**Background**

A farm-service cooperative sprays members' crops from short grass strips. It wants an autonomous blended-wing aircraft that sprays, flies home and is back in the air after a refill. The cooperative builds and repairs the aircraft in its own small workshop, which has plain machines and no aircraft specialists. The strips have no mains power.

**Goals**

- Carry 30 kg of spray liquid and empty it in at most 6 minutes.
- Fly for an hour at 100 km/h or faster.
- Land main wheels first at full mass, sinking at 1.8 m/s.
- Taxi round a 5 m radius at 3 m/s.
- Be filled with spray and drained of it from outside.
- Come apart for the road with hand tools.

**Constraints**

- Ten aircraft a year.
- Full mass at most 120 kg.
- Span at most 5 m, for the hangar door.
- With the wings off, the body fits a covered trailer bed 3.0 m long, 2.0 m wide and 1.2 m high.
- Flight loads follow the light-aircraft normal category: 3.8 g, with a safety factor of 1.5.
- A separate radio link must be able to stop propulsion and spraying, also when that link is lost. The flight controls stay live, so that the aircraft can glide down.
- It works outdoors in sun, rain, dust and spray mist, and stands in crop chemicals.
- It is a mid-priced product. Cost matters, but less than a repair that the workshop can do itself.

## Design

## What the brief asks of the structure

Full mass is about 71 kg dry, 30 kg of spray and 8 kg of fuel: 109 kg. My dry allowance is 62 kg, so the aircraft overruns it by 9 kg: mass must come out, or the allowance be raised within the 120 kg. I size the wing for 108 kg.

- **Flight:** 3.8 g × 1.5 = 5.7 g. Over 3.6 m² of planform that is 108 × 9.81 × 5.7 / 3.6 = 1.7 kPa. I estimate 1,000 N m and 1.5 kN at each wing root.
- **Landing:** I lay the main gear out for 2.1 m/s, which I estimate at 3.15 kN a wheel.

## Keeping the balance as the tank empties

The spray tank stands at x = 992 mm, close to the centre of gravity. That moves only from 1,016 full to 1,029 dry. I estimate the neutral point at 1,080 to 1,100.

| Choice | Alternative | Why it loses |
|---|---|---|
| 15 kW two-stroke | Battery and motor | With a lift-to-drag ratio of 8 and 65% drive efficiency, an hour needs about 5.7 kWh. At 0.2 kWh/kg that is 29 kg of cells without reserve, and about 125 kg in all |
| Engine in the nose | Engine in the tail | 10.5 kg moved 1.9 m shifts the balance 183 mm aft, past the neutral point |
| Tank ahead of the wing joiner | Tank behind it, at x = 1,400 | 30 × 408 / 109 = 112 mm aft: unstable when full |
| Formed ASA skins | Hand-laid sandwich | Lighter, but every skin needs skilled layup and curing |

## Wings that come off with one screw each

A 40 × 2.5 mm tube of 7075-T6 crosses the body and reaches 300 mm into each wing. Its section modulus is 2,600 mm³, so 1,000 N m gives 385 MPa. A 35 mm tube would see 516 MPa, above yield. A 5 m span would make each wing 19% longer and raise the 385 to about 460 MPa, so I stop at 4.38 m. Two pins locate each wing, one M6 screw locks it, and a keyed plug joins the wiring.

Four aluminium angles tie the joiner to a 3 mm aluminium main frame, so no wood carries the wings' moment through the body.

Outboard, the main spar is a 6 mm plywood web, about 112 mm deep where the joiner ends. Alone it would see 760 N m / 12,500 mm³ = 61 MPa, and plywood bears about 40. Two 10 × 10 mm carbon caps take the bending. Poured foam of 24 kg/m³ keeps the thin wing skins in shape.

## Landing on grass

Each main leg is a 12 mm spring of 7075-T6. At its lower bolt the landing load has a lever of 224 mm, of which I estimate 65 mm as the leg's spread under load: 706 N m on a net 68 × 12 mm section, or 433 MPa of 462. The front edge swells there to make up for the hole. Steel bushes take the shear off the M8 bolts.

The nose leg is a welded steel tube on a sprung shock absorber. It starts to move at 300 N on the wheel and reaches its stop at 1 kN.

## What each drive needs and has

Air loads are at 110 km/h (560 Pa), with an assumed hinge coefficient of 0.012 a degree.

| Axis | Needs | Has |
|---|---|---|
| Propeller, 880 mm | 15 kW at 5,500 rpm = 26 N m | 26 N m, direct drive |
| Elevon, 25° | 560 × 0.155 × 0.124 × 0.30 = 3.2 N m | 2 N m lasting, 6.1 at stall |
| Ruddervator, 20° | 1.1 N m | The same servo |
| Nose steering | 18.5 kg × 3² / 5 m = 33 N at the tyre | 5 N m / 29 mm × 57% × 50 / 130 = 38 N |
| Throttle | Carburettor spring, to be measured | 2 N m / 22 mm = 91 N |
| Brakes | 16 N m a wheel for 0.3 g | About 25 N m expected, to be tested |

The elevon servo holds about 15° for good, and full throw only briefly. Servo arm and horn are both 38 mm, so the linkage is 1 : 1. The surfaces turn on long tubes in aluminium hinges. The propeller runs in the engine's own bearings, the wheels and the fork on ball bearings.

## Pieces for ten aircraft a year

| Family | Material | Process and what it asks |
|---|---|---|
| Skins, 1.05 to 2.6 mm | ASA | Thermoformed and routed; no undercuts, a flat flange to bond |
| Hatches, cowls, tips, control surfaces | PA12 | Powder printing; long surfaces in lengths, with holes to let powder out |
| Ribs, keels, trays, spars | Plywood, 4 to 12 mm | Laser cut and sealed; slots and tabs align them |
| Main frame, engine plate, servo ribs, horns | Aluminium 6061-T6 | Laser cut; fitted holes reamed or drilled |
| Spar brackets, engine baffle | Aluminium 5052-H32 | Laser cut and bent |
| Main legs | Aluminium 7075-T6 | Waterjet cut, then rolled to 10 thicknesses |
| Hubs; gear and fork blocks | Aluminium 6061-T6 | Turned; milled |
| Main axles, gear bushes | 42CrMo4 | Turned |
| Nose leg | Steel S355 | Tube bent and welded |
| Tanks | HDPE | Rotomoulded; rounded corners, even walls |

Engine, propeller, servos, bearings, tyres, shock absorber, pump, nozzles and electronics are bought, except for the shock absorber's spring and the power board.

## Spray, fuel and the stop link

Two nozzles of 3 l/min at 4 bar match a 6 l/min pump, so 30 litres last five minutes. Spray hoses are 12 × 9 mm.

Two 5.3-litre fuel tanks lie in series and feed a header tank through hoses with a 5 mm bore. They hold about 7.8 kg. At an assumed 0.5 kg/kWh that lasts 1.04 hours even at full power.

The battery feeds the starter-generator through an 80 A fuse and 10 mm² cores, and everything else through 30 A and 4 mm². The 5 V for the ignition, fuel pump, starter and spray commands passes the contact of a separate stop receiver. That contact opens on a stop or a lost link. The servos have their own fused output, which doesn't pass that contact, and stay live.

## Building and opening it

Equipment goes onto the trays, and trays, keels and frames are slotted and bonded. Gear blocks, joiner and engine follow, then the lower skin, landing gear and spray tank. The wings are closed, filled with foam and slid on. The upper skin, fuel tanks, fins, cowl and hatches come last.

Battery, autopilot, pump and fuel tanks are reached through four hatches. The spray tank fills through a neck in the upper skin and drains below. It passes no hatch, so replacing it means cutting the bonded skin.

## Check against the brief

| Target | Verdict |
|---|---|
| 30 kg of spray | Not shown: 30.3 litres brim-full, neck included, leaves too little room for air or uneven walls, so the tank must grow; its floor is to be load-tested |
| Empty in 6 minutes | To be tested; 5 nominal |
| One hour at 100 km/h | To be tested |
| At most 120 kg | To be weighed; 109 estimated |
| 3.8 g × 1.5 | To be load-tested; the wing sums are for 1% less than full mass |
| Landing at 1.8 m/s | To be drop-tested |
| Taxi turn | To be tested; cable friction is assumed |
| Span 5 m | Met: 4.38 m over the lights |
| Trailer 3.0 × 2.0 × 1.2 m | Met: 2.55 × 1.72 × 1.06 m, with the joiner left in |
| Wings off with hand tools | Met: one screw each |
| Spray filled and drained outside | Met: 70 mm neck on top, drain cap below the skin |
| Stop link | To be proved on each aircraft |
| Sun, rain, dust and crop chemicals | To be tested |
| Ten a year, mid-priced | Processes suit the volume; not costed |
| Repair in the own workshop | Not met for the spray tank: the upper skin needs a screwed panel above it |
| No mains power | To be tested: the generator charges at 25 A, and all but the servo hub takes 10.9 A |

Weak spots that stay open:

- The main legs have no damping and 7% in hand at 2.1 m/s. Their rebound and fatigue are to be worked out before release.
- The tank floor may reach 38 of 40 MPa beside the sump, and must be thickened there.
- The nose gear suits only about 1.2 m/s, so a nose-first landing can bend it. The brief asks for main wheels first: tests must show that the autopilot keeps to that, or the nose gear needs more stroke.
- Tight ground turns must be slow; how slow is still to be calculated.
- Two nozzles under the tail give a narrow swath, whose width and evenness must be measured.

design.py (build123d, millimetres) builds the pieces and their assembly, and ends with product, the parts list, where each made piece names the folder of its shop programs. Its other words: bodies: what moves as one, the first standing still; joins: how the copies of a body hold; joints: a tree, each at 0 in the pose drawn; stops: copies that meet at the end of a range; loops: pins that close a linkage; couples: gears, screws, belts and cables; rolls: how it runs on the floor; springs: their two ends; cables: drawn only; order: each copy with the way it comes from, and how far; show: about six seconds of the product at work; along: threaded on before the wire is fixed; carries: the load of its use; yearly: how many are made in a year; spec: the ratings, loads, sizes and flows of such a product; drives: what moves each axis; tools: tool points with their payload; balances: it walks, flies, swims or balances. Part 1 of 6:

FILE: design.py
"""Autonomous blended-wing crop sprayer. X runs aft from the spinner, Y to the right wing, Z up from the ground."""

import functools
import math
from bisect import bisect
from itertools import accumulate

from build123d import *
from build123d.topology import SkipClean


X, Y, Z = Vector(1, 0, 0), Vector(0, 1, 0), Vector(0, 0, 1)
SIDES = (1, -1)  # right, left
UPPER, LOWER = 1, -1

# ---------------------------------------------------------------- outer form
PARTING = 525  # height at which the body's upper and lower skins meet
FIREWALL_X, DECK_X, ROOT_Y = 440, 1600, 560
BODY_WALL, WING_WALL, FIN_WALL = 2.6, {UPPER: 1.45, LOWER: 1.05}, 1.45
FLANGE = 5  # bonding flange along each trailing edge
BOND, SEAM, PLAY = 0.1, 0.5, 0.2  # glue line under a skin; gap between skins; play in a slot
WING_BOND = 0.16  # glue line between a wing's two skins

# Rows of the inner face of the skins, one where the outline turns: station, nose x, tail x, then for the upper and
# for the lower face its height, the x of its crest, how full it is ahead of the crest and how hollow behind.
HALF_BODY = (
    (0, 250, 2296, 256, 800, 4.2, 0.9, 194, 1170, 1.15, -0.1),
    (70, 265, 2293, 250, 800, 4.2, 0.9, 193, 1170, 1.2, -0.05),
    (130, 305, 2282, 234, 805, 4.1, 0.9, 190, 1160, 1.25, 0.1),
    (180, 370, 2240, 211, 815, 3.8, 0.75, 182, 1140, 1.35, 0.4),
    (220, 428, 2040, 184, 830, 3.1, 0.5, 165, 1105, 1.45, 0.5),
    (255, 455, 1790, 158, 845, 2.6, 0.3, 141, 1055, 1.6, 0.4),
    (305, 476, 1650, 129, 860, 2.2, 0.2, 104, 990, 1.8, 0.35),
    (370, 500, 1585, 106, 880, 2, 0.3, 76, 920, 1.9, 0.4),
    (460, 538, 1560, 91, 900, 2, 0.4, 62, 905, 2, 0.45),
    (560, 585, 1558, 82, 920, 2, 0.45, 55, 920, 2, 0.45),
    (640, 625, 1558, 78, 945, 2, 0.45, 52, 945, 2, 0.45),
)
BODY = tuple((-r[0], *r[1:]) for r in HALF_BODY[:0:-1]) + HALF_BODY
WING = tuple((s, nose, tail, up, crest, 2, hollow, down, crest, 2, hollow) for s, nose, tail, crest, up, down, hollow in (
    (-240, 471, 1558, 860, 94, 64, 0.45),
    (0, 585, 1558, 920, 82, 55, 0.45),
    (140, 660, 1564, 972, 77, 52, 0.45),
    (280, 742, 1590, 1035, 71, 48, 0.45),
    (410, 823, 1644, 1100, 66, 44, 0.4),
    (745, 1078, 1786, 1310, 52, 35, 0.35),
    (1110, 1440, 1941, 1605, 34, 24, 0.3),
    (1450, 1832, 2086, 1920, 15, 12, 0.2),
    (1560, 1970, 2132, 2025, 9, 7.5, 0.2),
    (1630, 2085, 2162, 2112, 3.5, 3.5, 0.2),
))
FIN = tuple((s, nose, tail, half, crest, full, 0.3, half, crest, full, 0.3) for s, nose, tail, crest, half, full in (
    (-50, 1440, 2233, 1960, 22, 1.2),
    (85, 1470, 2290, 2000, 20.5, 1.2),
    (128, 1580, 2308, 2015, 20, 1.25),
    (150, 1745, 2318, 2025, 19.5, 1.4),
    (172, 1840, 2327, 2035, 19, 1.7),
    (205, 1887, 2341, 2052, 18.5, 2),
    (300, 1977, 2381, 2118, 17, 2),
    (500, 2166, 2466, 2268, 13, 2),
    (720, 2373, 2560, 2434, 8.5, 2),
))
LOFTS = {BODY: (-90, 42, 2), WING: (-240, 34, 4), FIN: (-50, 40, 4)}  # first station, sections, chord steps to a face
DIHEDRAL, FIN_CANT, FIN_Y = 6.1, 38.5, 178
WING_SKIN_END, WING_END = 1525, WING[-1][0]
FIN_SKIN_END, FIN_END = 672, 680

# Cowl: x, half width, bottom, top, height of the widest line, and how far its section has become the body's
COWL = ((212, 80, 492, 700, 600, 0), (222, 100, 472, 709, 596, 0), (242, 128, 460, 721, 592, 0), (275, 162, 454, 733, 584, 0.1),
        (325, 196, 450, 745, 566, 0.4), (385, 221, 446, 754, 542, 0.8))
COWL_WALL = 2.5
COWL_POSTS = ((70, 728, 75), (192, 575, 20), (105, 474, -80))  # y, z and the angle of the screw from outside
POST_W, POST_L, POST_SCREW, POST_TAP, COWL_PAD = 12, 22, 16, 9, 10
OUTLET_X, OUTLET_Z = 402, 528  # cooling slot in each cheek
INLET, INLET_R = (84, 146, 578, 662), 22  # cooling air for each cylinder, 48 cm2: y from, to, z from, to
EXHAUST_X, EXHAUST_Y, EXHAUST_Z, EXHAUST_D, EXHAUST_GAP = 329, 108, 440, 22, 14  # the pipes end under the cowl
MAT_T, COWL_MAT, BELLY_MAT = 1, (262, 385, 50, 570), (442, 620, 55, 165)  # heat shields: x from, to, y from, then up to z or out to y
# Ventral fairing: x, half width, bottom
FAIRING = ((1650, 22, 364), (1750, 38, 335), (1855, 46, 318), (1955, 46, 326), (2130, 36, 357), (2296, 9, 395))
FAIRING_JOINT, FAIRING_WALL = 1975, 1.6  # in two lengths for the printer
FAIRING_DRAINS = (FAIRING[2][0], FAIRING_JOINT + 9)  # x of each length's lowest point
NOZZLE_X, NOZZLE_Z, NOZZLE_LEAN = 2030, 385, 45  # where the nozzles' axes meet; each points down and outward
TEE_FACE, TEE_W, TEE_L, TEE_BRANCH, PIPE_THREAD = 22, 20, 36, 38, 9.728  # the body that carries them, threads G 1/8 (ISO 228)
TEE_HALF, TEE_SCREWS, TEE_GRIP = (TEE_FACE + TEE_W / 2) * math.sin(math.radians(NOZZLE_LEAN)), (-12, 12), 10
NOZZLE_NECK_D, NOZZLE_FLATS, NOZZLE_HEXAGON = 14, 17, (24, 31)  # from the tee's face: hexagon and cap nut stand outside the fairing
HATCHES = {"front": (470, 755, -135, 135), "rear": (1249, 1565, -120, 120), "fuel": (834, 1150, 168, 440)}  # x from, to, y from, to
HATCH_R, HATCH_LEDGE, HATCH_BOSS, COAMING_T, COAMING_RIM, COAMING_DEPTH = 30, 12, 20, 4, 2.5, 26
HATCH_ROW, HATCH_EAR_R = 4, 10  # screws along each long side, close enough to keep the gasket pressed; the coaming's ear under each
HATCH_POST_D, HATCH_POCKET_D, HATCH_HOLE = 13.5, 14.6, 5  # each boss, its pocket in the coaming and its hole for M4, with room for the prints' scatter
GASKET_W, GASKET_T, GASKET_INSET, GASKET_GROOVE = 6, 3, 1.5, 2.1  # foam tape under each hatch, squeezed 30%
FILLER_X, FILLER_D, SUMP_X, SWITCH_X = 990, 70, 1120, 786
FILLER_HOLE, SWITCH_HOLE = 84, 26
PITOT_X, PITOT_Y = 700, 470
ANTENNA_X, ANTENNA_Y, ANTENNA_HOLE = 760, 480, 8  # on each side's upper skin, far from all power leads
REFUEL_X, REFUEL_Y, REFUEL_HOLE = 1030, -490, 20

# ---------------------------------------------------------------- skeleton
PLY, PLY_MID, PLY_THICK = 4, 6, 9
SHIELD = 0.4
LEAST_SLOT = 4.5  # what the laser cuts in 6 mm plywood; epoxy fills it beside the main frame's tab
KEEL_Y = 150
NOSE_FRAME_X, MAIN_FRAME_X, DECK_FRAME_X = 810, 1168, DECK_X - 4.5
TAIL_FRAME_X = (1905, 1995, 2150)
JOINER_X, JOINER_Z, JOINER_D, JOINER_WALL, JOINER_CHAMFER = 1198, 552, 40, 2.5, 1.5
# At 5.7 g each wing brings 1,000 N m and 1.5 kN to its root: 385 MPa in the joiner. The main frame, an aluminium plate, carries that through the
# body. Angles tie the joiner to it, with 4.5 kN at each root rib and 3 kN at each keel: 120 MPa in its chords and 165 beside a hole, of 240.
MAIN_FRAME_T, MAIN_FRAME_HOLES = 3, ((104, (262, 548)), (56, (368, 536)))  # diameter, and y, z
ANGLE, ANGLE_HALF, ANGLE_TAPER = (100, 50, 4), 34, 8  # legs and wall; half its height at the corner; degrees
ANGLE_FRAME_BOLTS, ANGLE_RIB_BOLTS = [(y, z) for y in (16, 40) for z in (-22, 22)], (67, 89)  # from its corner
ANGLE_X, FITTED_HOLE, HEAD_ROOM = MAIN_FRAME_X + MAIN_FRAME_T, 6.1, 14  # M6 bolts in shear fit their holes; room for a head and washer
SOCKET_D, SOCKET_WALL, SOCKET_BORE = 44, 2, 40.4  # stock tube, honed so that any drawn joiner slides in
WING_PINS = ((720, 536), (1400, 531))  # x, z
PLUG_X, PLUG_Z, PLUG_W, PLUG_H = 1285, 534, 22, 11
WING_RIB_Y = (ROOT_Y, 710, 860, 1115, 1370, 1640, 1900)
WING_RIB_T = (PLY_MID, PLY, PLY_MID, PLY, PLY, PLY, PLY)
SOCKET_END = WING_RIB_Y[2] + WING_RIB_T[2]
LOCK_T, LOCK_FACE = 10, 32  # collar on each wing's socket: thickness, and its flat below the joiner's axis
LOCK_Y = WING_RIB_Y[1] + PLY + LOCK_T / 2
# The main spar is a plywood web with two carbon caps, laid out for 5.7 g (3.8 g and half as much again) at 108 kg:
# 760 N m at rib C, which is 80 MPa in the caps. Bonded and bolted brackets tie it to the socket there (3.4 kN) and to rib A (2.1 kN).
# A doubler backs the web at each. Without the glue's help the bolts bear on the wood with 23 MPa in the web and 29 in the ribs, of 40.
MAIN_SPAR_X, MAIN_SPAR_SWEEP = 955, 32.5
CAP, CAP_L = 10, 1300  # as far as rib F; beyond it the web alone bears 13 MPa
LAPS = (0.2, 0.6, 0.6, 0.5, 0.5, 0.45, 0.45)  # share of its depth that the web keeps where each rib crosses it
SPAR_HOLES, SPAR_HOLE_SHARE = (3, 4, 5), 0.46  # lightening holes in each bay from rib C out; their share of the web's depth
BRACKET_T, BRACKET_R, BRACKET_W, BRACKET_BEND_R, ROOT_BRACKET_Z = 3, 34, 52, 4, 540
WEB_BOLTS = ((30, -14), (30, 14), (54, -14), (54, 14), (130, 0))  # from a bracket's corner along the web, and across it
RIB_A_BOLTS, RIB_C_BOLTS = ((24, -14), (24, 14), (48, -14), (48, 14), (110, 0)), ((75, -12), (75, 12))  # from the corner; from the socket
BOLT_EDGE, DOUBLER_START, DOUBLER_RIM = 12, 10, 8  # metal round a bolt; the doubler's end from the corner, and how far it stands past the bracket
# Foam of 24 kg/m3 holds the wings' skins flat up to 10 MPa; 30 K of sun and the wing's bending put 6.5 MPa into them
FOAM_GRAMS, POUR_HOLE, WIRE_HOLE = 1270, 20, 14  # in each wing
STRIP_W, STRIP_T, STRIP_DROP = 18, {WING: PLY_THICK, BODY: PLY_MID}, {WING: 3.7, BODY: 2.4}  # behind each leading edge's seam: width along x, thickness, underside below the parting
WING_STRIP, BODY_STRIP = (1, 1440), (252, ROOT_Y - PLY_MID - BOND)  # stations
TRUNK, TRUNK_D = (176, 666), 36  # y, z of the wiring trunk along each side
FRAME_WAYS, FRAME_WAY_D = ((TRUNK[0] + 1, TRUNK[1]), (450, 524)), 40  # grommets in the main frame, for the trunk and for the outer leads
CROSS_FEED = (828, 392)  # x, z of the hose between the fuel tanks
# Trays: x from, x to, underside, tabs at x
TRAYS = {"front": (500, 755, 600, (530, 700)), "tank": (880, 1156, 368, (900, 1080)),
         "pump": (1190, 1575, 400, (1240, 1510)), "rear": (1235, 1585, 560, (1290, 1530))}
TAB, TRAY_T = 40, {**dict.fromkeys(TRAYS, PLY_MID), "tank": 12}
# The tank floor is two cross beams, each under a strap, with a ring round the sump
FLOOR_BEAMS, FLOOR_RAIL, FLOOR_R, FLOOR_SUMP_HOLE = ((TRAYS["tank"][0], 954), (1020, 1100)), 15, 15, 50  # x from, to; what joins them along each keel
FLOOR_HOLE_D, FLOOR_HOLE_Y = 40, 114  # lightening, near each beam's ends
LID, LID_WINDOW, LID_SCREWS = (1369, 1516, -135, 135), (1386, 1498, -125, 125), ((1377, 0), (1507, 0))  # on the rear tray, over pump and valve
SERVO_WINDOW = (1266, 1326, -62, 75)  # in the rear tray, over the brake servos
SHELF_Z, SHELF_Y, SHELF_TABS = 478, 425, (890, 1050)
BEARER_Y, BEARER_H = (262, 350), 18  # under each end of a fuel shelf

# ---------------------------------------------------------------- control surfaces
HINGE_SWEEP, SURFACE_CHORD, SURFACE_WALL, SURFACE_EDGE = 23, 124, 1.2, 1.9
ELEVON_X, ELEVON_S, RUDDER_X, RUDDER_S = 1478, 322, 2204, 186  # inner end of each hinge line: x, station
# Joints between the lengths of each surface: along the hinge, nose radius. In lengths for the printer
ELEVON = ((0, 21.5), (312, 21.5), (624, 19.5), (936, 17), (1248, 13))
RUDDER = ((0, 12), (290, 11.5), (536, 10))
ELEVON_HINGES, RUDDER_HINGES = (0, 312, 624, 936, 1248), (0, 290, 490)
ELEVON_HORN, RUDDER_HORN = 650, 110  # along the hinge
COVE, SPAR_AHEAD, END_GAP = 9, 26, 5  # the skins' edge and the rear spar ahead of the hinge; gap at the ends
PIN_D, PIN_WALL, HINGE_BORE, HINGE_R, HINGE_T, HORN_T, SERVO_RIB_T = 5, 0.5, 5.2, 7, 5, 3, 3
HINGE_FOOT, HINGE_TONGUE, HINGE_REACH, HINGE_TAP, HINGE_MOUTH = 16, 6, SPAR_AHEAD + PLY - 0.3, 11, 6.4
HINGE_PLAY, HINGE_FLOAT = 0.3, 0.006  # end play at the middle hinge, which locates a surface; more at the others for each mm from it
ARM, SHORT_ARM, LINK = 38, 22, 90  # servo arm and horn; arm that works a cable; pushrod between centres
ARM_FACE, BALL = 16.5, 8  # arm's outer face above a servo's lugs; width of a ball
LINK_Z = ARM_FACE + BALL / 2
SERVO_HOLES = [(x, y) for x in (-14, 34) for y in (-5, 5)]  # standard servo, 48 x 10
WIRE_AHEAD = 44  # wing wiring runs this far ahead of the hinge line
FIN_TUBE_D, FIN_TUBE_AHEAD, FIN_TUBE_FROM, FIN_TUBE_TO = 18, 150, -338, 186
FIN_RIBS = (-112, 180)  # along the hinge

# ---------------------------------------------------------------- engine and propeller
THRUST_Z = 620
PROP_D, PROP_PITCH, PROP_HUB = 880, 356, 32
SPINNER_TIP, SPINNER_END, SPINNER_R, SPINNER_WALL = -5, 208, 78, 2.5
HUB_X, PILOT_D, PROP_BOLT_R = 198, 20, 23
BACKPLATE_T, CRUSH_T, SPINNER_SCREW_X = 4, 6, 202
# Each mount is captive: a through bolt draws a washer onto the standoff's sleeve, and so squeezes a rubber cushion onto each face of the plate
ENGINE_PLATE_X, ENGINE_PLATE_T, ISOLATOR_L, ISOLATOR_SQUEEZE = 385, 6, 10, 1.5
ISOLATOR_D, ISOLATOR_HOLE, SEAT_FLANGE = 30, 22, 4  # the hole in the plate is smaller than washer and flange
STANDOFF_L = FIREWALL_X - SHIELD - ENGINE_PLATE_X - ENGINE_PLATE_T - ISOLATOR_L
MOUNTS = [(y, THRUST_Z + z) for y in (-78, 78) for z in (-64, 64)]
CASE_BOLTS = [(y, THRUST_Z + z) for y in (-42, 42) for z in (-42, 42)]
CYLINDER_X = {1: 322, -1: 336}
THROTTLE_X, THROTTLE_Y, THROTTLE_Z, THROTTLE_STOP_X = 337, 14, 520, 384
THROTTLE_CABLE = (THROTTLE_Y + LINK_Z, THROTTLE_Z - SHORT_ARM + 2)  # y, z
SPIGOT_D = 14  # each standoff reaches through cushions and firewall, so that its bolt tightens on metal
MUFFLER_Y, MUFFLER_Z, MUFFLER_BOLTS = 92, (508, 566), (308, 350)
BAFFLE_Z, BAFFLE_X, BAFFLE_SCREWS = 670, 328, (-100, 100)
BAFFLE_SPAN, BAFFLE_T, BAFFLE_BEND_R = (-26, 40), 1, 2  # from its screws
BAFFLE_FOLDS = ((132, 0), (151, -19), (151, -98))  # y, z of its inner face, round a cylinder's head

# ---------------------------------------------------------------- landing gear
MAIN_X, MAIN_Y, MAIN_R = 1132, 390, 100
NOSE_X, NOSE_R = 463, 88
# Wheels: tyre radius, half width, bead seat radius, flange radius, half width of the hub, rim bolt circle radius
WHEELS = {"main": (MAIN_R, 25, 47, 54, 22, 36), "nose": (NOSE_R, 22.5, 46.5, 53, 20, 36)}  # seats for tyres of ETRTO 50-94 and 47-93
AXLE_D, BEARING_D, BEARING_W = 15, 28, 7  # ball bearing 6902
VALVE_D, VALVE_R, VALVE_TIP, VALVE_SLOT = 7.7, 33, 26, (10, 9)  # each tube's bent valve (ISO 4570 8V1), and its slot in the outer hub
HUB_WEB, DISC_Z, DISC_T, DISC_D, DISC_BOLT_R = 8, -38, 2, 100, 22  # disc on the 44 mm circle of ISO six-bolt rotors
# The main legs and their tyres spring a landing of 2.1 m/s at full mass
LEG_T, LEG_W, LEG_ROOT_W, LEG_LEAN, LEG_BEND_R = 12, 38, 68, 22, 120  # the knee is rolled to 10 thicknesses
LEG_Y, LEG_KNEE_Z, LEG_L = 328, 175, 318  # inner face of the foot; the bend; from there to the top
LEG_BOLTS = (260, 306)  # from the bend
LEG_TAPER = ((30, LEG_W), (250, LEG_ROOT_W), (268, LEG_ROOT_W), (LEG_L, LEG_W))  # from the bend, width
LEG_SWELL, LEG_SWELL_FROM, LEG_BLEND_R = 12, 215, 150  # inside the body the front edge swells round the lower bolt: by how much, where from, its blend
CALIPER_BOLTS = ((58, -13), (58, 13))
BLOCK_L, BLOCK_Y, BLOCK_Z = 60, 166, (398, 472)
BLOCK_BOLTS = ((178, 460), (216, 410), (178, 410), (200, 460))
# Flanged steel bushes in reamed holes take the shear off the gear's bolts: round both leg bolts that of the drag,
# round the first two block bolts that of the landing load
SHEAR_D, SHEAR_BORE, SHEAR_SEAT, SHEAR_IN, BUSHED = 12, 8.2, 9, 8.2, 2  # outside, bore; the seat's depth in the block, and how far a bush stands in it
BRIDGE_T = 6
DRAG_T, DRAG_HOLE, DRAG_BOLTS, DRAG_TAB = 5, 8.1, (410, 460), (423, 453)  # plate from each block to the nose frame
SPINDLE_X, KNEE_Z, NOSE_RAKE, NOSE_TUBE_D, NOSE_TUBE_WALL, NOSE_BEND_R = 333, 180, 27.5, 25, 3, 50
PIVOT_X = 768
PIVOT_Z = KNEE_Z + (PIVOT_X - SPINDLE_X) * math.tan(math.radians(NOSE_RAKE))
# The shock's spring holds 300 N at the nose wheel, and reaches its stop at 1 kN
SHOCK_LOW, SHOCK_TOP = Vector(640, 0, 372), Vector(762, 0, 565)
SHOCK_SEAT, SHOCK_PIN_D, PIVOT_PIN_D, NOSE_TRAVEL = 44, 8, 10, 10
SPRING_WIRE, SPRING_D, SPRING_COILS, SPRING_FITTED, SPRING_FREE = 8, 40, 8, 110, 116.5
CHEEK_T, CHEEK_L, CHANNEL_W, CHANNEL_H, CHANNEL_T, CHANNEL_Z = 3, 175, 50, 62, 4, (380, 598)
CHANNEL_BOLTS = (440, 480, 520)
CROSS_TUBE_D, CROSS_TUBES = 18, ((790, 398), (790, 582))  # x, z: they take the channel's moment to the keels
FORK_X, FORK_Z, FORK_HALF, FORK_T = (305, 361), (52, 114), 28, 5
FORK_BOLTS = [(x, z) for x in (313, 353) for z in (72, 94)]
TILLER_T, TILLER_ARM, TILLER_BOLTS, STEER = 6, 50, [(x, y) for x in (-20, 20) for y in (-20, 20)], 30
TILLER_POST_D, TILLER_POST_L, TILLER_POST_TAP = 16, 34, 13  # they lift the steering cables over the tyre
SPINDLE_D, SWIVEL_D, SWIVEL_W = 20, 37, 9  # the fork swivels on two ball bearings 6904
COLLAR_R, COLLAR_T, STOP_T = 16, 8, 4
COLLAR_Z = FORK_Z[1] + TILLER_T + 1
# A dowel across the spindle swings in two greased notches of the tiller, and stops the fork a little past the servo's travel
STEER_STOP, STOP_PIN_D, STOP_PIN_L, STOP_PIN_HOLE = STEER + 2, 5, 40, 4.98  # the hole is reamed for a press fit
# With 130 of trail, and 57% of its pull left after the cables, the steering servo holds 38 N sideways at the tyre for good (a taxi turn of 5 m
# at 3 m/s asks 33) and 113 N at stall, which is about where the tyre slides
STEER_CASE, STEER_HOLES = (-15, 50, -15, 15, -31, 14), [(x, y) for x in (-20, 55) for y in (-8.5, 8.5)]  # about its output, from its lugs
STEER_ARM, STEER_ARM_T, STEER_FACE, STEER_SPLINE_D, STEER_EYE_R = 29, 8, 24, 8, 9
STEER_LINK_Z = STEER_FACE + BALL / 2
STOP_ALONG, STOP_DROP, STOP_SPREAD = 75, 34, 46  # where the steering cables' sheaths end: up the leg from the knee, below it, beside it

# ---------------------------------------------------------------- tanks and equipment
SPRAY_TANK, SPRAY_TANK_R, SPRAY_TANK_WALL, FILLER_Z = (328, 292, 350), 40, 4, 790
FUEL_TANK, FUEL_TANK_R, FUEL_TANK_WALL, FUEL_Y, FUEL_NECK_X = (280, 164, 135), 30, 3, 272, -20
TANK_X, STRAP_W, STRAP_T = 992, 25, 1.2
SPRAY_STRAPS, FUEL_STRAPS = (-52, 52), (-80, 70)  # from each tank's middle
BOARD, BOARD_R, BOARD_T, BOARD_LIFT, VOLTS = (120, 80), 3, 1.6, 8, 12.8
BOARD_PLUGS = {"supply": (-38, 24), "ignition": (-14, 31), "fuel pump": (0, 31), "valve": (20, 31), "spray pump": (46, 18), "servos": (46, -10), "autopilot": (22, -32), "stop": (-8, -32), "start": (45, -32)}
BOARD_HOLES = [(x, y) for x in (-55, 55) for y in (-35, 35)]
# Units that are screwed to a tray: tray, x, y, and their holes from that centre
UNITS = {
    "Generator controller": ("front", 540, -52, ((0, -42), (0, 42))),
    "Ignition": ("front", 540, 72, ((0, -42), (0, 42))),
    "Fuel pump": ("shelf", 895, -392, ((-42, 0), (42, 0))),
    "Header tank": ("shelf", 1030, -392, ((-55, 0), (55, 0))),
    "Spray pump": ("pump", 1440, -75, [(x, y) for x in (-45, 45) for y in (-42, 42)]),
    "Spray valve": ("pump", 1470, 70, ((0, -32), (0, 32))),
    "Servo hub": ("lid", 1425, 10, ((0, -56), (0, 56))),
}
# Units that are taped to the rear tray: x, y, length, width, height
TAPED = {"Data radio": (1548, -95, 50, 70, 20), "Pilot receiver": (1548, -15, 46, 28, 14), "Transponder": (1548, 85, 57, 91, 17), "Stop receiver": (1548, 19, 46, 28, 18)}
RADAR = (1420, 90, 50, 70, 20)
AUTOPILOT_AT, DAMPERS, DAMPER_H = (1295, -72), [(x, y) for x in (-42, 42) for y in (-52, 52)], 12
BOARD_AT, BATTERY_AT, BATTERY = (1305, 85), (690, -45), (98, 151, 95)
THROTTLE_SERVO_AT, STEER_SERVO_AT, BRAKE_SERVO_AT, ANCHOR_AHEAD = (602, 20), (725, 85), (1306, 45), 75
STEER_ANCHOR_AT, STEER_SPREAD = (630, STEER_SERVO_AT[1]), 21.5  # midway in the swing of the arm's ends, so that both cables stay taut
# Where the sheaths end at the servos: tray, x, y, turn
ANCHOR_SPOTS = (("front", THROTTLE_SERVO_AT[0] + SHORT_ARM, THROTTLE_SERVO_AT[1] - ANCHOR_AHEAD, 90),
                *(("pump", BRAKE_SERVO_AT[0] + SHORT_ARM, side * (BRAKE_SERVO_AT[1] + ANCHOR_AHEAD), 90) for side in SIDES))
PUMP_INLET_X = -70  # from the spray pump's middle
TEE_NUTS = {3: (4.5, 13), 4: (5.5, 15)}  # barrel, flange
NUT_PLATE_T, STEER_PLATE_T, ANCHOR_T, ADJUSTER_HOLE = 3, 4, 10, 8.5
FUSES_AT, MINUS_AT = (0, -45), (0, 50)  # the battery's terminals, from its middle
FUEL_VENT = (1420, 300)  # x, y in the lower skin, well behind the brakes


# ================================================================ planes
def other(plane, thickness=0.0):
    """A plane's twin on the left side. A flat piece of that thickness is turned over, so that one piece serves both."""
    flip = lambda v: Vector(v.X, -v.Y, v.Z)
    if thickness:
        return Plane(flip(plane.origin + plane.z_dir * thickness), flip(plane.x_dir), -flip(plane.z_dir))
    return Plane(flip(plane.origin), flip(plane.x_dir), flip(plane.z_dir))


def sided(plane, side, thickness=0.0):
    return (plane if side > 0 else other(plane, thickness)).location


def pair(plane, thickness=0.0):
    return [sided(plane, side, thickness) for side in SIDES]


def at(point, axis=Z, x_dir=None):
    return Plane(origin=point, x_dir=x_dir, z_dir=axis).location


def across(x):
    """A frame's plane: the sketch is in y and z, the thickness runs aft."""
    return Plane((x, 0, 0), Y, X)


def along(y):
    """A rib's plane: the sketch is in x and z, the thickness runs from y to the left."""
    return Plane((0, y, 0), X, -Y)


def spot_on(place, *local):
    return (place * Pos(*local)).position


def way_of(place, *local):
    return spot_on(place, *local) - place.position


def swept(angle):
    return Vector(math.sin(math.radians(angle)), math.cos(math.radians(angle)), 0)


BODY_AT = Plane((0, 0, PARTING), X, Z)
WING_AT = Plane((0, ROOT_Y, PARTING), X, Z.rotate(Axis.X, DIHEDRAL))
FIN_AT = Plane((0, FIN_Y, PARTING), X, Z.rotate(Axis.X, 90 - FIN_CANT))
MOUNTED = {BODY: BODY_AT, WING: WING_AT, FIN: FIN_AT}


def hinge_plane(on, x, station, length, rise):
    """Z runs outward along a hinge line, X to the trailing edge, and Y to the wing's underside or the fin's outer face."""
    out = swept(HINGE_SWEEP)
    start = Vector(x, station, rise[0])
    axis = (out * length + Z * (rise[1] - rise[0])).normalized()
    aft = Vector(out.Y, -out.X, 0) * SURFACE_CHORD - Z * sum(rise) / 2
    return Plane(spot_on(on.location, start), way_of(on.location, aft - axis * aft.dot(axis)), way_of(on.location, axis))


ELEVON_AT = hinge_plane(WING_AT, ELEVON_X, ELEVON_S, ELEVON[-1][0], (4.2, 1.8))
RUDDER_AT = hinge_plane(FIN_AT, RUDDER_X, RUDDER_S, RUDDER[-1][0], (0, 0))
HORN_SIDE = {WING: 1, FIN: -1}  # along the hinge plane's Y: under the wing, on the fin's inner face


# ================================================================ the skins' surface
@functools.cache
def slopes(rows):
    rates = [[(v - u) / (b[0] - a[0]) for u, v in zip(a, b)] for a, b in zip(rows, rows[1:])]
    return [rates[0], *([2 * p * q / (p + q) if p * q > 0 else 0 for p, q in zip(a, b)] for a, b in zip(rates, rates[1:])), rates[-1]]


def blend(rows, s):
    """The row at s, on curves that pass through the given rows and never overshoot them."""
    k = min(max(bisect(rows, (s,)) - 1, 0), len(rows) - 2)
    h = rows[k + 1][0] - rows[k][0]
    t = (s - rows[k][0]) / h
    wa, wp, wb, wq = (1 + 2 * t) * (1 - t) ** 2, t * (1 - t) ** 2 * h, t * t * (3 - 2 * t), t * t * (t - 1) * h
    return [wa * a + wp * p + wb * b + wq * q for a, b, p, q in zip(rows[k], rows[k + 1], *slopes(rows)[k:k + 2])][1:]


def height(rows, face, x, s):
    """The inner face of a skin above its parting; 0 outside its outline."""
    row = blend(rows, s)
    (nose, tail), (high, crest, full, hollow) = row[:2], row[2:6] if face == UPPER else row[6:]
    if not nose < x < tail:
        return 0.0
    if x > crest:
        t = (x - crest) / (tail - crest)
        return high * (1 - (1 + hollow) * t * t + hollow * t ** 3)
    draft, power = 0.002, 1 / min(full, 2)
    t = (crest - x) / (crest - nose)
    return high * ((1 - t ** max(full, 2) + draft) ** power - draft ** power) / ((1 + draft) ** power - draft ** power)


def level(rows, face, x, s, offset):
    """The height of the face that lies offset outside the inner one."""
    h, step = height(rows, face, x, s), 0.01
    return h + offset * math.hypot(1, (height(rows, face, x + step, s) - h) / step, (height(rows, face, x, s + step) - h) / step)


def inner(rows, face, u, s):
    nose, tail = blend(rows, s)[:2]
    x = nose + (tail - nose) * u
    return Vector(x, s, height(rows, face, x, s))


def outer(rows, face, u, s, wall):
    """The point of station s that lies one wall outside the inner face, at the share u of the chord."""
    source = s
    for _ in range(3):
        p = inner(rows, face, u, source)
        q = p + (inner(rows, face, u + 1e-7, source) - p).cross(inner(rows, face, u, source + 1e-3) - p).normalized() * wall
        source += s - q.Y
    return Vector(q.X, s, q.Z)


def crossing(f, low, high, steps=16):
    """Where f turns positive, from low toward high."""
    for _ in range(steps):
        mid = (low + high) / 2
        low, high = (mid, high) if f(mid) < 0 else (low, mid)
    return high


def steps(start, end, count):
    return [start + (end - start) * k / count for k in range(count + 1)]


SHARES = [0.02 * t + 0.98 * (1 - math.cos(t * math.pi / 2)) ** 1.25 for t in steps(0, 1, 24)]  # of the chord, close at the nose


def stations(rows, start, end, count):
    """Stations at even steps along the outline."""
    fine = steps(start, end, 600)
    ends = [blend(rows, s) for s in fine]
    run = [0, *accumulate(math.hypot(fine[1] - fine[0], 0.4 * (b[0] - a[0]), 0.3 * (b[1] - a[1])) for a, b in zip(ends, ends[1:]))]
    table = tuple(zip(run, fine))
    return [blend(table, r)[0] for r in steps(0, run[-1], count)]


def curve(points, span):
    """A smooth curve through the points, as tangent pieces of so many steps."""
    ways = [(points[1] * 4 - points[0] * 3 - points[2]) / 2, *((b - a) / 2 for a, b in zip(points, points[2:])), (points[-1] * 3 - points[-2] * 4 + points[-3]) / 2]
    return [Edge.make_spline(points[k:k + span + 1], [ways[k], ways[k + span]], parameters=list(range(span + 1)), scale=False) for k in range(0, len(points) - 1, span)]


def lines(*points):
    return [Edge.make_line(a, b) for a, b in zip(points, points[1:])]


def skin_section(rows, face, s, wall, span):
    """A skin at one station: its inner face, a land at the nose, its outer face and the flange at the tail."""
    first = crossing(lambda u: outer(rows, face, u, s, wall).Z - wall, 1e-6, 0.03, 12)
    last = crossing(lambda u: outer(rows, face, u, s, wall).Z - wall, 1 - 1e-6, 0.97, 12)
    ins = [inner(rows, face, u, s) for u in SHARES]
    outs = [outer(rows, face, first + (last - first) * u, s, wall) for u in SHARES]
    outs[0], outs[-1] = Vector(min(outs[0].X, ins[0].X - 0.6), s, wall), Vector(outs[-1].X, s, wall)
    edge = outs[-1].X + FLANGE * math.hypot(1, (blend(rows, s + 8)[1] - blend(rows, s - 8)[1]) / 16)
    foot = WING_BOND / 2 if rows == WING else 0
    ins[0], ins[-1] = ins[0] + Z * foot, ins[-1] + Z * foot
    return Wire([*lines((edge, s, foot), ins[-1]), *curve(ins[::-1], span), *lines(ins[0], (outs[0].X, s, foot), outs[0]),
                 *curve(outs, span), *lines(outs[-1], (edge, s, wall), (edge, s, foot))])


@functools.cache
def shell(rows, face, wall):
    """An untrimmed skin, with its parting on z = 0 and its hollow side down."""
    start, count, span = LOFTS[rows]
    return Solid.make_loft([skin_section(rows, face, s, wall, span) for s in stations(rows, start, rows[-1][0], count)])


def beyond(rows, face, xs, ss, offset, far, count=8):
    """Over a patch of a skin, all that lies between the face at that offset and the height far."""
    sections = []
    for s in steps(*ss, count):
        points = [Vector(x, s, face * level(rows, face, x, s, offset)) for x in steps(*xs, 12)]
        sections.append(Wire([*lines((xs[0], s, face * far), points[0]), *curve(points, 12), *lines(points[-1], (xs[1], s, face * far), (xs[0], s, face * far))]))
    return Solid.make_loft(sections)


def on_skin(face, x, y):
    """The plane that lies on the body's skin there, a glue line off it."""
    foot, aft, out = (Vector(x + dx, y + dy, PARTING + face * level(BODY, face, x + dx, y + dy, BODY_WALL + BOND)) for dx, dy in ((0, 0), (0.1, 0), (0, 0.1)))
    return Plane(foot, aft - foot, (aft - foot).cross(out - foot) * face)


def aerofoil(rows, s, offset, shares=SHARES[::2]):
    """A whole section, offset from the skins' inner face and cut off square where it becomes thin."""
    nose, tail = blend(rows, s)[:2]
    thick = lambda x: min(level(rows, face, x, s, min(offset, 0)) for face in (UPPER, LOWER)) - 0.6
    start, end = crossing(thick, nose, nose + 0.3 * (tail - nose)), crossing(thick, tail, nose + 0.5 * (tail - nose))
    if offset > 0:
        top, low = ([outer(rows, face, 0.0005 + 0.999 * u, s, offset) for u in shares] for face in (UPPER, LOWER))
        top[-1], low[-1] = (Vector(tail + FLANGE, s, offset),) * 2
    else:
        top, low = ([Vector(x := start + (end - start) * u, s, level(rows, face, x, s, offset)) for u in shares] for face in (UPPER, LOWER))
    low = [Vector(p.X, s, -p.Z) for p in low]
    return Wire([*lines(low[-1], top[-1]), *curve(top[::-1], len(shares) - 1), *lines(top[0], low[0]), *curve(low, len(shares) - 1)])


# ================================================================ plates that fit between the skins
class Plate:
    """A flat plate of some thickness on a plane, inside a pair of skins."""

    def __init__(self, rows, plane, thickness):
        self.rows, self.plane, self.thickness = rows, plane, thickness
        local = MOUNTED[rows].location.inverse() * plane.location
        self.origin, self.ways = local.position, [way_of(local, v) for v in (X, Y, Z)]

    def edge(self, u, up):
        """The sketch's y at which the plate's upper (1) or lower (-1) edge comes within a glue line of the skin."""
        along_u, along_v, normal = self.ways
        face, found = up * (1 if along_v.Z > 0 else -1), []
        for w in (0, self.thickness):
            base = self.origin + along_u * u + normal * w
            v = -base.Z / along_v.Z
            for _ in range(1 if abs(along_v.Z) > 0.9999 else 4):
                p = base + along_v * v
                v = (face * max(level(self.rows, face, p.X, p.Y, -BOND), 0) - base.Z) / along_v.Z
            found.append(up * v)
        return up * min(found)

    def limit(self, inside, outside, depth=10):
        """Where, from inside toward outside, the plate has become so shallow."""
        return crossing(lambda u: self.edge(u, 1) - self.edge(u, -1) - depth, outside, inside)

    def outline(self, start, end):
        count = max(20, round((end - start) / 9))
        us = [start + (end - start) * (0.25 * t + 0.75 * (1 - math.cos(math.pi * t)) / 2) for t in steps(0, 1, count)]
        top, low = ([Vector(u, self.edge(u, up)) for u in us] for up in (1, -1))
        return Face(Wire([Edge.make_spline(low), *lines(low[-1], top[-1]), Edge.make_spline(top[::-1]), *lines(top[0], low[0])]))

    def window(self, start, end, rim, low=-math.inf, high=math.inf):
        """A lightening hole that keeps a rim to both skins."""
        us = steps(start, end, max(1, round((end - start) / 70)))
        corners = [(u, max(self.edge(u, -1) + rim, low)) for u in us] + [(u, min(self.edge(u, 1) - rim, high)) for u in us[::-1]]
        bends = [b for a, b, c in zip(corners[-1:] + corners, corners, corners[1:] + corners) if abs((Vector(b) - a).normalized().cross((Vector(c) - b).normalized()).Z) > 0.02]
        face = Face(Wire.make_polygon(bends))
        return face.fillet_2d(min(12, 0.4 * min(corners[-1][1] - corners[0][1], corners[len(us)][1] - corners[len(us) - 1][1])), face.vertices())

    def meets(self, plate):
        """The sketch's x between which another upright plate passes through this one."""
        normal, us = plate.plane.z_dir, []
        for w in (0, self.thickness):
            base = self.plane.origin + self.plane.z_dir * w
            us += [((plate.plane.origin - base).dot(normal) + k) / self.plane.x_dir.dot(normal) for k in (0, plate.thickness)]
        return min(us) - PLAY / 4, max(us) + PLAY / 4

    def local(self, point):
        p = self.plane.to_local_coords(Vector(point))
        return p.X, p.Y


def patch(x0, x1, y0, y1, radius=0.0, mode=Mode.ADD):
    """A rectangle between these limits, in the sketch at hand."""
    with Locations(((x0 + x1) / 2, (y0 + y1) / 2)):
        size = abs(x1 - x0), abs(y1 - y0)
        RectangleRounded(*size, radius, mode=mode) if radius else Rectangle(*size, mode=mode)


def cut_out(x0, x1, y0, y1, radius=0.0):
    patch(x0, x1, y0, y1, radius, Mode.SUBTRACT)


def mortise(x0, x1, y0, y1):
    cut_out(x0 - PLAY / 2, x1 + PLAY / 2, y0 - PLAY / 2, y1 + PLAY / 2)


def holes(diameter, points):
    with Locations(*points):
        Circle(diameter / 2, mode=Mode.SUBTRACT)


def both_sides(points):
    return [(side * y, z) for side in SIDES for y, z in points]


def both_hands(spot):
    return [(spot[0], side * spot[1]) for side in SIDES]


def ring_of(radius, count, start=0):
    return [(radius * math.cos(math.radians(start + k * 360 / count)), radius * math.sin(math.radians(start + k * 360 / count))) for k in range(count)]


def wrap(*circles):
    """The outline drawn tight round circles (x, y, radius), given counter-clockwise."""
    edges, spans = [], []
    for (ax, ay, ar), (bx, by, br) in zip(circles, circles[1:] + circles[:1]):
        run = Vector(bx - ax, by - ay)
        out = run.normalized().rotate(Axis.Z, -math.degrees(math.acos((ar - br) / run.length)))
        spans.append((Vector(ax, ay) + out * ar, Vector(bx, by) + out * br))
    for (a, b), (c, _) in zip(spans, spans[1:] + spans[:1]):
        edges += [Edge.make_line(a, b), Edge.make_tangent_arc(b, b - a, c)]
    return Face(Wire(edges))


def flat(sketch, thickness):
    """The sketch as a plate from z = 0 up."""
    with BuildPart() as plate:
        extrude(sketch.sketch, thickness, dir=Z)
    return plate.part


def turned(*profile):
    """A ring or pin about Z from its profile of (radius, z)."""
    return Solid.revolve(Face(Wire.make_polygon([(r, 0, z) for r, z in profile])), 360, Axis.Z)


def rod(start, way, diameter, length):
    return Solid.make_cylinder(diameter / 2, length, Plane(start, z_dir=way))


def block(x0, x1, y0, y1, z0, z1, radius=0.0):
    """A box between these limits, with its upright edges rounded."""
    box = Solid.make_box(abs(x1 - x0), abs(y1 - y0), abs(z1 - z0), Plane((min(x0, x1), min(y0, y1), min(z0, z1))))
    return box.fillet(radius, box.edges().filter_by(Axis.Z)) if radius else box


def bore(diameter, start, way, depth):
    """A hole in the part at hand."""
    add(rod(start, way, diameter, depth), mode=Mode.SUBTRACT)


def handed(part, hand):
    """The part, or for hand -1 its mirror image."""
    if hand > 0:
        return part
    with BuildPart() as twin:
        add(part.mirror(Plane.XZ), clean=False)
    return twin.part


# ================================================================ body skins
LEG_WAY = Z.rotate(Axis.X, LEG_LEAN)  # up the right leg
LEG_OUT = Y.rotate(Axis.X, LEG_LEAN)
LEG_KNEE = Vector(MAIN_X, LEG_Y, LEG_KNEE_Z)
BRAKE_CABLE_HOLE, STEER_CABLE_HOLE, HOSE_X = (1192, 242), (538, 11), 1830
SKIN_WAYS = (*both_hands(STEER_CABLE_HOLE), *both_hands(BRAKE_CABLE_HOLE), FUEL_VENT)
# Each bay between keels and frames drains at its lowest point, just clear of the glue. Two tail bays drain through the fairing, the last one beside it
DRAIN_D, DRAIN_OFF, TAIL_DRAIN_Y = 8, 6, 45  # its middle from a frame or keel
DRAIN_Y, FUEL_DRAIN_X = KEEL_Y + PLY + DRAIN_OFF, 1150
DRAINS = (*((x, y) for x in (NOSE_FRAME_X - DRAIN_OFF, ANGLE_X + DRAIN_OFF, DECK_FRAME_X + PLY_THICK + DRAIN_OFF) for y in (-DRAIN_Y, 0, DRAIN_Y)), *both_hands((FUEL_DRAIN_X, DRAIN_Y)),
          *((x + PLY + DRAIN_OFF, 0) for x in TAIL_FRAME_X[:2]), *both_hands((TAIL_FRAME_X[2] + PLY + DRAIN_OFF, TAIL_DRAIN_Y)))


def trimmed(formed, openings):
    with SkipClean(), BuildPart() as skin:
        add(formed, clean=False)
        extrude(openings.sketch.moved(Pos(0, 0, -10)), 300, dir=Z, mode=Mode.SUBTRACT, clean=False)
    return skin.part


@functools.cache
def body_shell(face):
    half = shell(BODY, face, BODY_WALL) & block(0, 2400, 0, ROOT_Y - SEAM, -10, 300)
    right = half.faces().sort_by(Axis.Y)[1:]
    return Solid(Shell([*right, *(f.mirror(Plane.XZ) for f in right)]))


def make_upper_skin():
    with BuildSketch() as openings:
        for start, end, left, right in HATCHES.values():
            for span in {(left, right), (-right, -left)}:
                patch(start, end, *span, HATCH_R)
        for diameter, spots in ((FILLER_HOLE, [(FILLER_X, 0)]), (SWITCH_HOLE, [(SWITCH_X, 0)]), (REFUEL_HOLE, [(REFUEL_X, REFUEL_Y)]), (ANTENNA_HOLE, both_hands((ANTENNA_X, ANTENNA_Y)))):
            with Locations(*spots):
                Circle(diameter / 2)
        patch(0, FIREWALL_X, -700, 700)
        patch(DECK_X - SEAM / 2, 2400, -700, 700)
    return trimmed(body_shell(UPPER), openings)


def make_tail_deck():
    """Goes on over the fins' sockets, before the fins."""
    with BuildSketch() as openings:
        patch(0, DECK_X + SEAM / 2, -700, 700)
        for side in SIDES:
            patch(1958, 1998, side * 187, side * 215, 9)  # fin spar
            patch(2028, 2048, side * 186, side * 204, 7)  # servo lead
    return trimmed(body_shell(UPPER), openings)


def make_lower_skin():
    """Built belly up, so that its y runs to the left."""
    with BuildSketch() as openings:
        patch(0, FIREWALL_X, -700, 700)
        patch(608, 752, -24, 24, 9)  # nose leg and shock
        for side in SIDES:
            patch(MAIN_X - LEG_ROOT_W / 2 - LEG_SWELL - 2, MAIN_X + LEG_ROOT_W / 2 + 2, side * 238, side * 261, 3.5)  # a main leg goes in through it, swell and all
        with Locations((SUMP_X, 0)):
            Circle(24)
        with Locations(*((x, -y) for x, y in SKIN_WAYS)):
            Circle(SKIN_WAY_D / 2)
        with Locations((HOSE_X, 0)):
            SlotOverall(60, 22)
        with Locations((PITOT_X, -PITOT_Y)):
            Circle(5.1)
        with Locations(*DRAINS):
            Circle(DRAIN_D / 2)
    return trimmed(body_shell(LOWER), openings)


def hatch_seats(which):
    """x, y and the height above the parting at which each of a hatch's bosses sits on its coaming."""
    start, end, left, right = HATCHES[which]
    spots = [(x, y) for x in steps(start + HATCH_BOSS, end - HATCH_BOSS, HATCH_ROW - 1) for y in (right - HATCH_BOSS, left + HATCH_BOSS)]
    return [(x, y, round(height(BODY, UPPER, x, y)) - 10) for x, y in spots]


def hatch_outline(which, inset, mode=Mode.ADD):
    """The edge of a hatch's opening, drawn in by inset, in the sketch at hand."""
    start, end, left, right = HATCHES[which]
    patch(start + inset, end - inset, left + inset, right - inset, HATCH_R - inset, mode)


def hatch_cutter(which, offset, far):
    start, end, left, right = HATCHES[which]
    margin = HATCH_LEDGE + 3
    return beyond(BODY, UPPER, (start - margin, end + margin), (left - margin, right + margin), offset, far, 18)


def hatch_blank(plan):
    return extrude(plan.sketch.moved(Pos(0, 0, 30)), 260, dir=Z, mode=Mode.PRIVATE)


def gasket_ring(which, play):
    with BuildSketch() as plan:
        hatch_outline(which, GASKET_INSET - play)
        hatch_outline(which, GASKET_INSET + GASKET_W + play, Mode.SUBTRACT)
    return hatch_blank(plan)


@functools.cache
def make_hatch(which):
    with BuildSketch() as plan:
        hatch_outline(which, SEAM)
    blank, hollow = hatch_blank(plan), hatch_cutter(which, 0, 10).cut(*(rod((x, y, z), Z, HATCH_POST_D, 40) for x, y, z in hatch_seats(which)))
    with BuildPart() as hatch:
        add(blank)
        add([hatch_cutter(which, BODY_WALL, 320), hollow], mode=Mode.SUBTRACT)
        for x, y, z in hatch_seats(which):
            bore(HATCH_HOLE, (x, y, z), Z, 40)
            bore(9, (x, y, z + 6), Z, 40)
    return hatch.part

@functools.cache
def make_coaming(which):
    """The ledge that is bonded under a hatch's opening, grooved for the gasket; its rim is turned down to stiffen it."""
    start, end, left, right = HATCHES[which]
    seats = hatch_seats(which)
    with BuildSketch() as plan:
        hatch_outline(which, -HATCH_LEDGE)
        cut_out(start + HATCH_LEDGE, end - HATCH_LEDGE, left + HATCH_LEDGE, right - HATCH_LEDGE, HATCH_R)
        with Locations(*((x, y) for x, y, _ in seats)):
            Circle(HATCH_EAR_R)
    inset = HATCH_LEDGE - COAMING_RIM
    rim = block(start + inset, end - inset, left + inset, right - inset, 5, 300, HATCH_R + COAMING_RIM)
    hollow = hatch_cutter(which, -BOND - COAMING_T, 10).cut(rim, *(rod((x, y, 5), Z, 2 * (HATCH_EAR_R + COAMING_RIM), 295) for x, y, _ in seats))
    blank, groove = hatch_blank(plan), gasket_ring(which, PLAY).cut(hatch_cutter(which, -GASKET_GROOVE, 10))
    with BuildPart() as coaming:
        add(blank)
        for cutter in (hatch_cutter(which, -BOND, 320), hatch_cutter(which, -COAMING_DEPTH, 10), hollow, groove):
            add(cutter, mode=Mode.SUBTRACT)
        for x, y, z in seats:
            bore(HATCH_POCKET_D, (x, y, z), Z, 40)
            bore(5, (x, y, z), -Z, 12)
    return coaming.part


@functools.cache
def make_gasket(which):
    """As it lies in its groove before the hatch is screwed down."""
    ring = gasket_ring(which, 0)
    with BuildPart() as gasket:
        add(ring)
        add([hatch_cutter(which, GASKET_T - GASKET_GROOVE, 320), hatch_cutter(which, -GASKET_GROOVE, 10)], mode=Mode.SUBTRACT)
    return gasket.part


def make_belly_shield(side):
    # Keeps the exhaust off the skin behind each pipe
    start, end, inside, outside = BELLY_MAT
    around = BODY, LOWER, (start - 3, end + 3), (inside - 3, outside + 3)
    with BuildPart() as shield:
        add(block(*BELLY_MAT, -200, -20, 15))
        add([beyond(*around, BODY_WALL + 2 * BOND, 10), beyond(*around, BODY_WALL + 2 * BOND + MAT_T, 250)], mode=Mode.SUBTRACT)
    return handed(shield.part, side)


def strip_nose(rows, s):
    """The x at which the front corners of a leading edge's strip come to lie on the skins."""
    nose, tail = blend(rows, s)[:2]
    return crossing(lambda x: min(level(rows, UPPER, x, s, -BOND / 4) - STRIP_T[rows] + STRIP_DROP[rows], level(rows, LOWER, x, s, -BOND / 4) - STRIP_DROP[rows]), nose, nose + 0.2 * (tail - nose))


def make_nose_strip(rows, span):
    # Lines up both skins at the leading edge and backs their seam, which is bedded in thickened epoxy
    front = [Vector(strip_nose(rows, s), s) for s in steps(*span, round((span[1] - span[0]) / 20))]
    back = [point + X * STRIP_W for point in front[::-1]]
    with BuildSketch() as plan:
        with BuildLine():
            Spline(*front)
            Line(front[-1], back[0])
            Spline(*back)
            Line(back[-1], front[0])
        make_face()
    return flat(plan, STRIP_T[rows])


# ================================================================ cowl and ventral fairing
FIREWALL_HALF = crossing(lambda y: blend(BODY, y)[0] - FIREWALL_X, 0, 400)


def cowl_section(x, half, bottom, top, mid, bodily):
    """An oval that turns into the body's section at the firewall."""
    points = []
    for angle in steps(-90, 270, 32):
        c, s = math.cos(math.radians(angle)), math.sin(math.radians(angle))
        face = UPPER if s > 0 else LOWER
        share = height(BODY, face, FIREWALL_X, FIREWALL_HALF * c) / height(BODY, face, FIREWALL_X, 0)
        points.append(Vector(x, half * c, mid + ((top if s > 0 else bottom) - mid) * (abs(s) * (1 - bodily) + share * bodily)))
    return Wire(curve(points, 4))


def cowl_body(wall):
    rear = (FIREWALL_X - SHIELD, FIREWALL_HALF + BODY_WALL, *(PARTING + face * level(BODY, face, FIREWALL_X, 0, BODY_WALL) for face in (LOWER, UPPER)), PARTING, 1)
    rows, sections = (*COWL, rear), []
    for t in steps(0, 1, 10):
        x = rows[0][0] + wall + (rear[0] + bool(wall) - rows[0][0] - wall) * (0.3 * t + 0.7 * t * t)
        (half, bottom, top, mid, bodily), ahead = blend(rows, x), blend(rows, x - 1)
        lean = [wall * math.hypot(1, a - b) for a, b in zip((half, bottom, top), ahead)]
        sections.append(cowl_section(x, half - lean[0], bottom + lean[1], top - lean[2], mid, min(max(bodily, 0), 1)))
    return Solid.make_loft(sections)


POST_HOLES = both_sides([post[:2] for post in COWL_POSTS])
POSTS = [Plane((FIREWALL_X - SHIELD, y, z), Y.rotate(Axis.X, angle), -X) for y, z, angle in COWL_POSTS]  # z runs forward, x to the cowl


def make_cowl_post():
    with BuildPart() as post:
        add(block(-POST_W / 2, POST_W / 2, -POST_W / 2, POST_W / 2, 0, POST_L))
        bore(4, (0, 0, 0), Z, POST_TAP)
        bore(4, (-POST_W / 2, 0, POST_SCREW), X, POST_W)
    return post.part


def exhaust_opening():
    room = EXHAUST_D / 2 + EXHAUST_GAP
    return block(EXHAUST_X - room, EXHAUST_X + room, -60, EXHAUST_Y + room, 420, 495, room - 1)


@functools.cache
def make_right_cowl():
    seats = [(spot_on(post.location, POST_W / 2, 0, POST_SCREW), post.x_dir) for post in POSTS]
    with BuildSketch(across(200)) as inlets:
        with Locations((0, THRUST_Z)):
            Circle(42)
        patch(*INLET, INLET_R)
        patch(-44, 44, 500, 530, 14)  # carburettor air
    pads = [rod(seat, out, 16, 40) for seat, out in seats]
    with BuildPart() as cowl:
        add(cowl_body(0), clean=False)
        add(cowl_body(COWL_WALL).cut(*pads), mode=Mode.SUBTRACT, clean=False)
        add(block(100, 500, -300, SEAM / 2, 400, 800), mode=Mode.SUBTRACT, clean=False)
        extrude(inlets.sketch, 110, mode=Mode.SUBTRACT, clean=False)
        with BuildSketch(along(260)):
            with Locations((OUTLET_X, OUTLET_Z)):
                SlotOverall(58, 28, rotation=90)
        extrude(amount=80, mode=Mode.SUBTRACT, clean=False)
        add(block(392, 460, -70, 70, 420, 470, 15), mode=Mode.SUBTRACT, clean=False)  # cooling air leaves here
        add(exhaust_opening(), mode=Mode.SUBTRACT, clean=False)
        for seat, out in seats:
            add([rod(seat, out, 4.5, 40), rod(seat + out * COWL_PAD, out, 8.5, 30)], mode=Mode.SUBTRACT, clean=False)
    return cowl.part


def make_left_cowl():
    return handed(make_right_cowl(), -1)


@functools.cache
def make_cowl_liner():
    # Reflects the muffler's heat, also once the cooling air has stopped
    start, end, inside, top = COWL_MAT
    with BuildPart() as liner:
        add(cowl_body(COWL_WALL + BOND), clean=False)
        add(block(start, end, inside, 300, 400, top), mode=Mode.INTERSECT, clean=False)
        add(cowl_body(COWL_WALL + BOND + MAT_T), mode=Mode.SUBTRACT, clean=False)
        add(exhaust_opening(), mode=Mode.SUBTRACT, clean=False)
    return liner.part


NOZZLE_WAYS = [(-Z).rotate(Axis.X, side * NOZZLE_LEAN) for side in SIDES]


def fairing_body(wall):
    sections = []
    for x in steps(FAIRING[0][0] + wall, FAIRING[-1][0] - wall, 12):
        half, bottom = blend(FAIRING, x)
        half, bottom, top = half - wall, bottom + wall - PARTING, 5 + wall
        shoulder = bottom + 1.5 * half
        turn = [Vector(x, half * math.cos(math.radians(a)), shoulder - (shoulder - bottom) * math.sin(math.radians(a))) for a in steps(0, 180, 8)]
        sections.append(Wire([*lines((x, half, top), turn[0]), Edge.make_spline(turn, [-Z, Z]), *lines(turn[-1], (x, -half, top), (x, half, top))]))
    return Solid.make_loft(sections)


@functools.cache
def whole_fairing():
    nozzles = Vector(NOZZLE_X, 0, NOZZLE_Z - PARTING)
    joint_z = blend(FAIRING, FAIRING_JOINT)[1] - PARTING
    rib = block(FAIRING_JOINT - 3, FAIRING_JOINT + 3, -60, 60, -250, 50).cut(rod((FAIRING_JOINT - 5, 0, joint_z + 45), X, 50, 10), block(1900, 2000, -TEE_HALF - 3, TEE_HALF + 3, nozzles.Z - TEE_HALF - 1, nozzles.Z + 11))
    ledges = beyond(BODY, LOWER, (1640, 2290), (-60, 60), BODY_WALL + BOND + 2, -20).cut(block(1690, 2100, -26, 26, -250, 50, 20))
    seat = block(NOZZLE_X - TEE_L / 2 - 1, NOZZLE_X + TEE_L / 2 + 1, -7, 7, -250, nozzles.Z - TEE_HALF)
    room = fairing_body(FAIRING_WALL).cut(rib, ledges, seat)
    with BuildPart() as fairing:
        add(fairing_body(0))
        add(room, mode=Mode.SUBTRACT)
        add(beyond(BODY, LOWER, (1630, 2292), (-62, 62), BODY_WALL + BOND, -30), mode=Mode.SUBTRACT)
        add(block(2280, 2320, -60, 60, -BODY_WALL - 4, 50), mode=Mode.SUBTRACT)
        for way in NOZZLE_WAYS:
            bore(NOZZLE_NECK_D + 2, nozzles + way * (TEE_FACE + 1), way, 40)
        for x in TEE_SCREWS:
            bore(4.5, nozzles + X * x, -Z, 70)
            bore(8.5, nozzles + X * x - Z * (TEE_HALF + TEE_GRIP), -Z, 40)
        for x in FAIRING_DRAINS:
            bore(DRAIN_D, (x, 0, blend(FAIRING, x)[1] - PARTING + 10), -Z, 20)
    return fairing.part


def make_fairing(aft):
    whole = whole_fairing()
    with BuildPart() as fairing:
        add(whole)
        split(bisect_by=across(FAIRING_JOINT), keep=Keep.TOP if aft else Keep.BOTTOM)
    return fairing.part


# ================================================================ body skeleton
KEEL = Plate(BODY, along(KEEL_Y + PLY), PLY)
ROOT_RIB = Plate(BODY, along(ROOT_Y), PLY_MID)
FIREWALL = Plate(BODY, across(FIREWALL_X), PLY_THICK)
NOSE_FRAME = Plate(BODY, across(NOSE_FRAME_X), PLY_MID)
MAIN_FRAME = Plate(BODY, across(MAIN_FRAME_X), MAIN_FRAME_T)
DECK_FRAME = Plate(BODY, across(DECK_FRAME_X), PLY_THICK)
TAIL_FRAMES = [Plate(BODY, across(x), PLY) for x in TAIL_FRAME_X]
FRAME_TAB, KEEL_NOSE_TAB, KEEL_TAIL_TAB = (515, 555), (520, 620), (520, 550)  # z from, to
# Each lead fills its grommet: the starter's phases and the sleeved fuel hose; then sensors, two spark plugs and the throttle's cable
FIREWALL_WAYS, LEAD_WAYS = ((-26, 640), (-40, 505)), ((20, 642), (112, 620), (-112, 620), THROTTLE_CABLE)
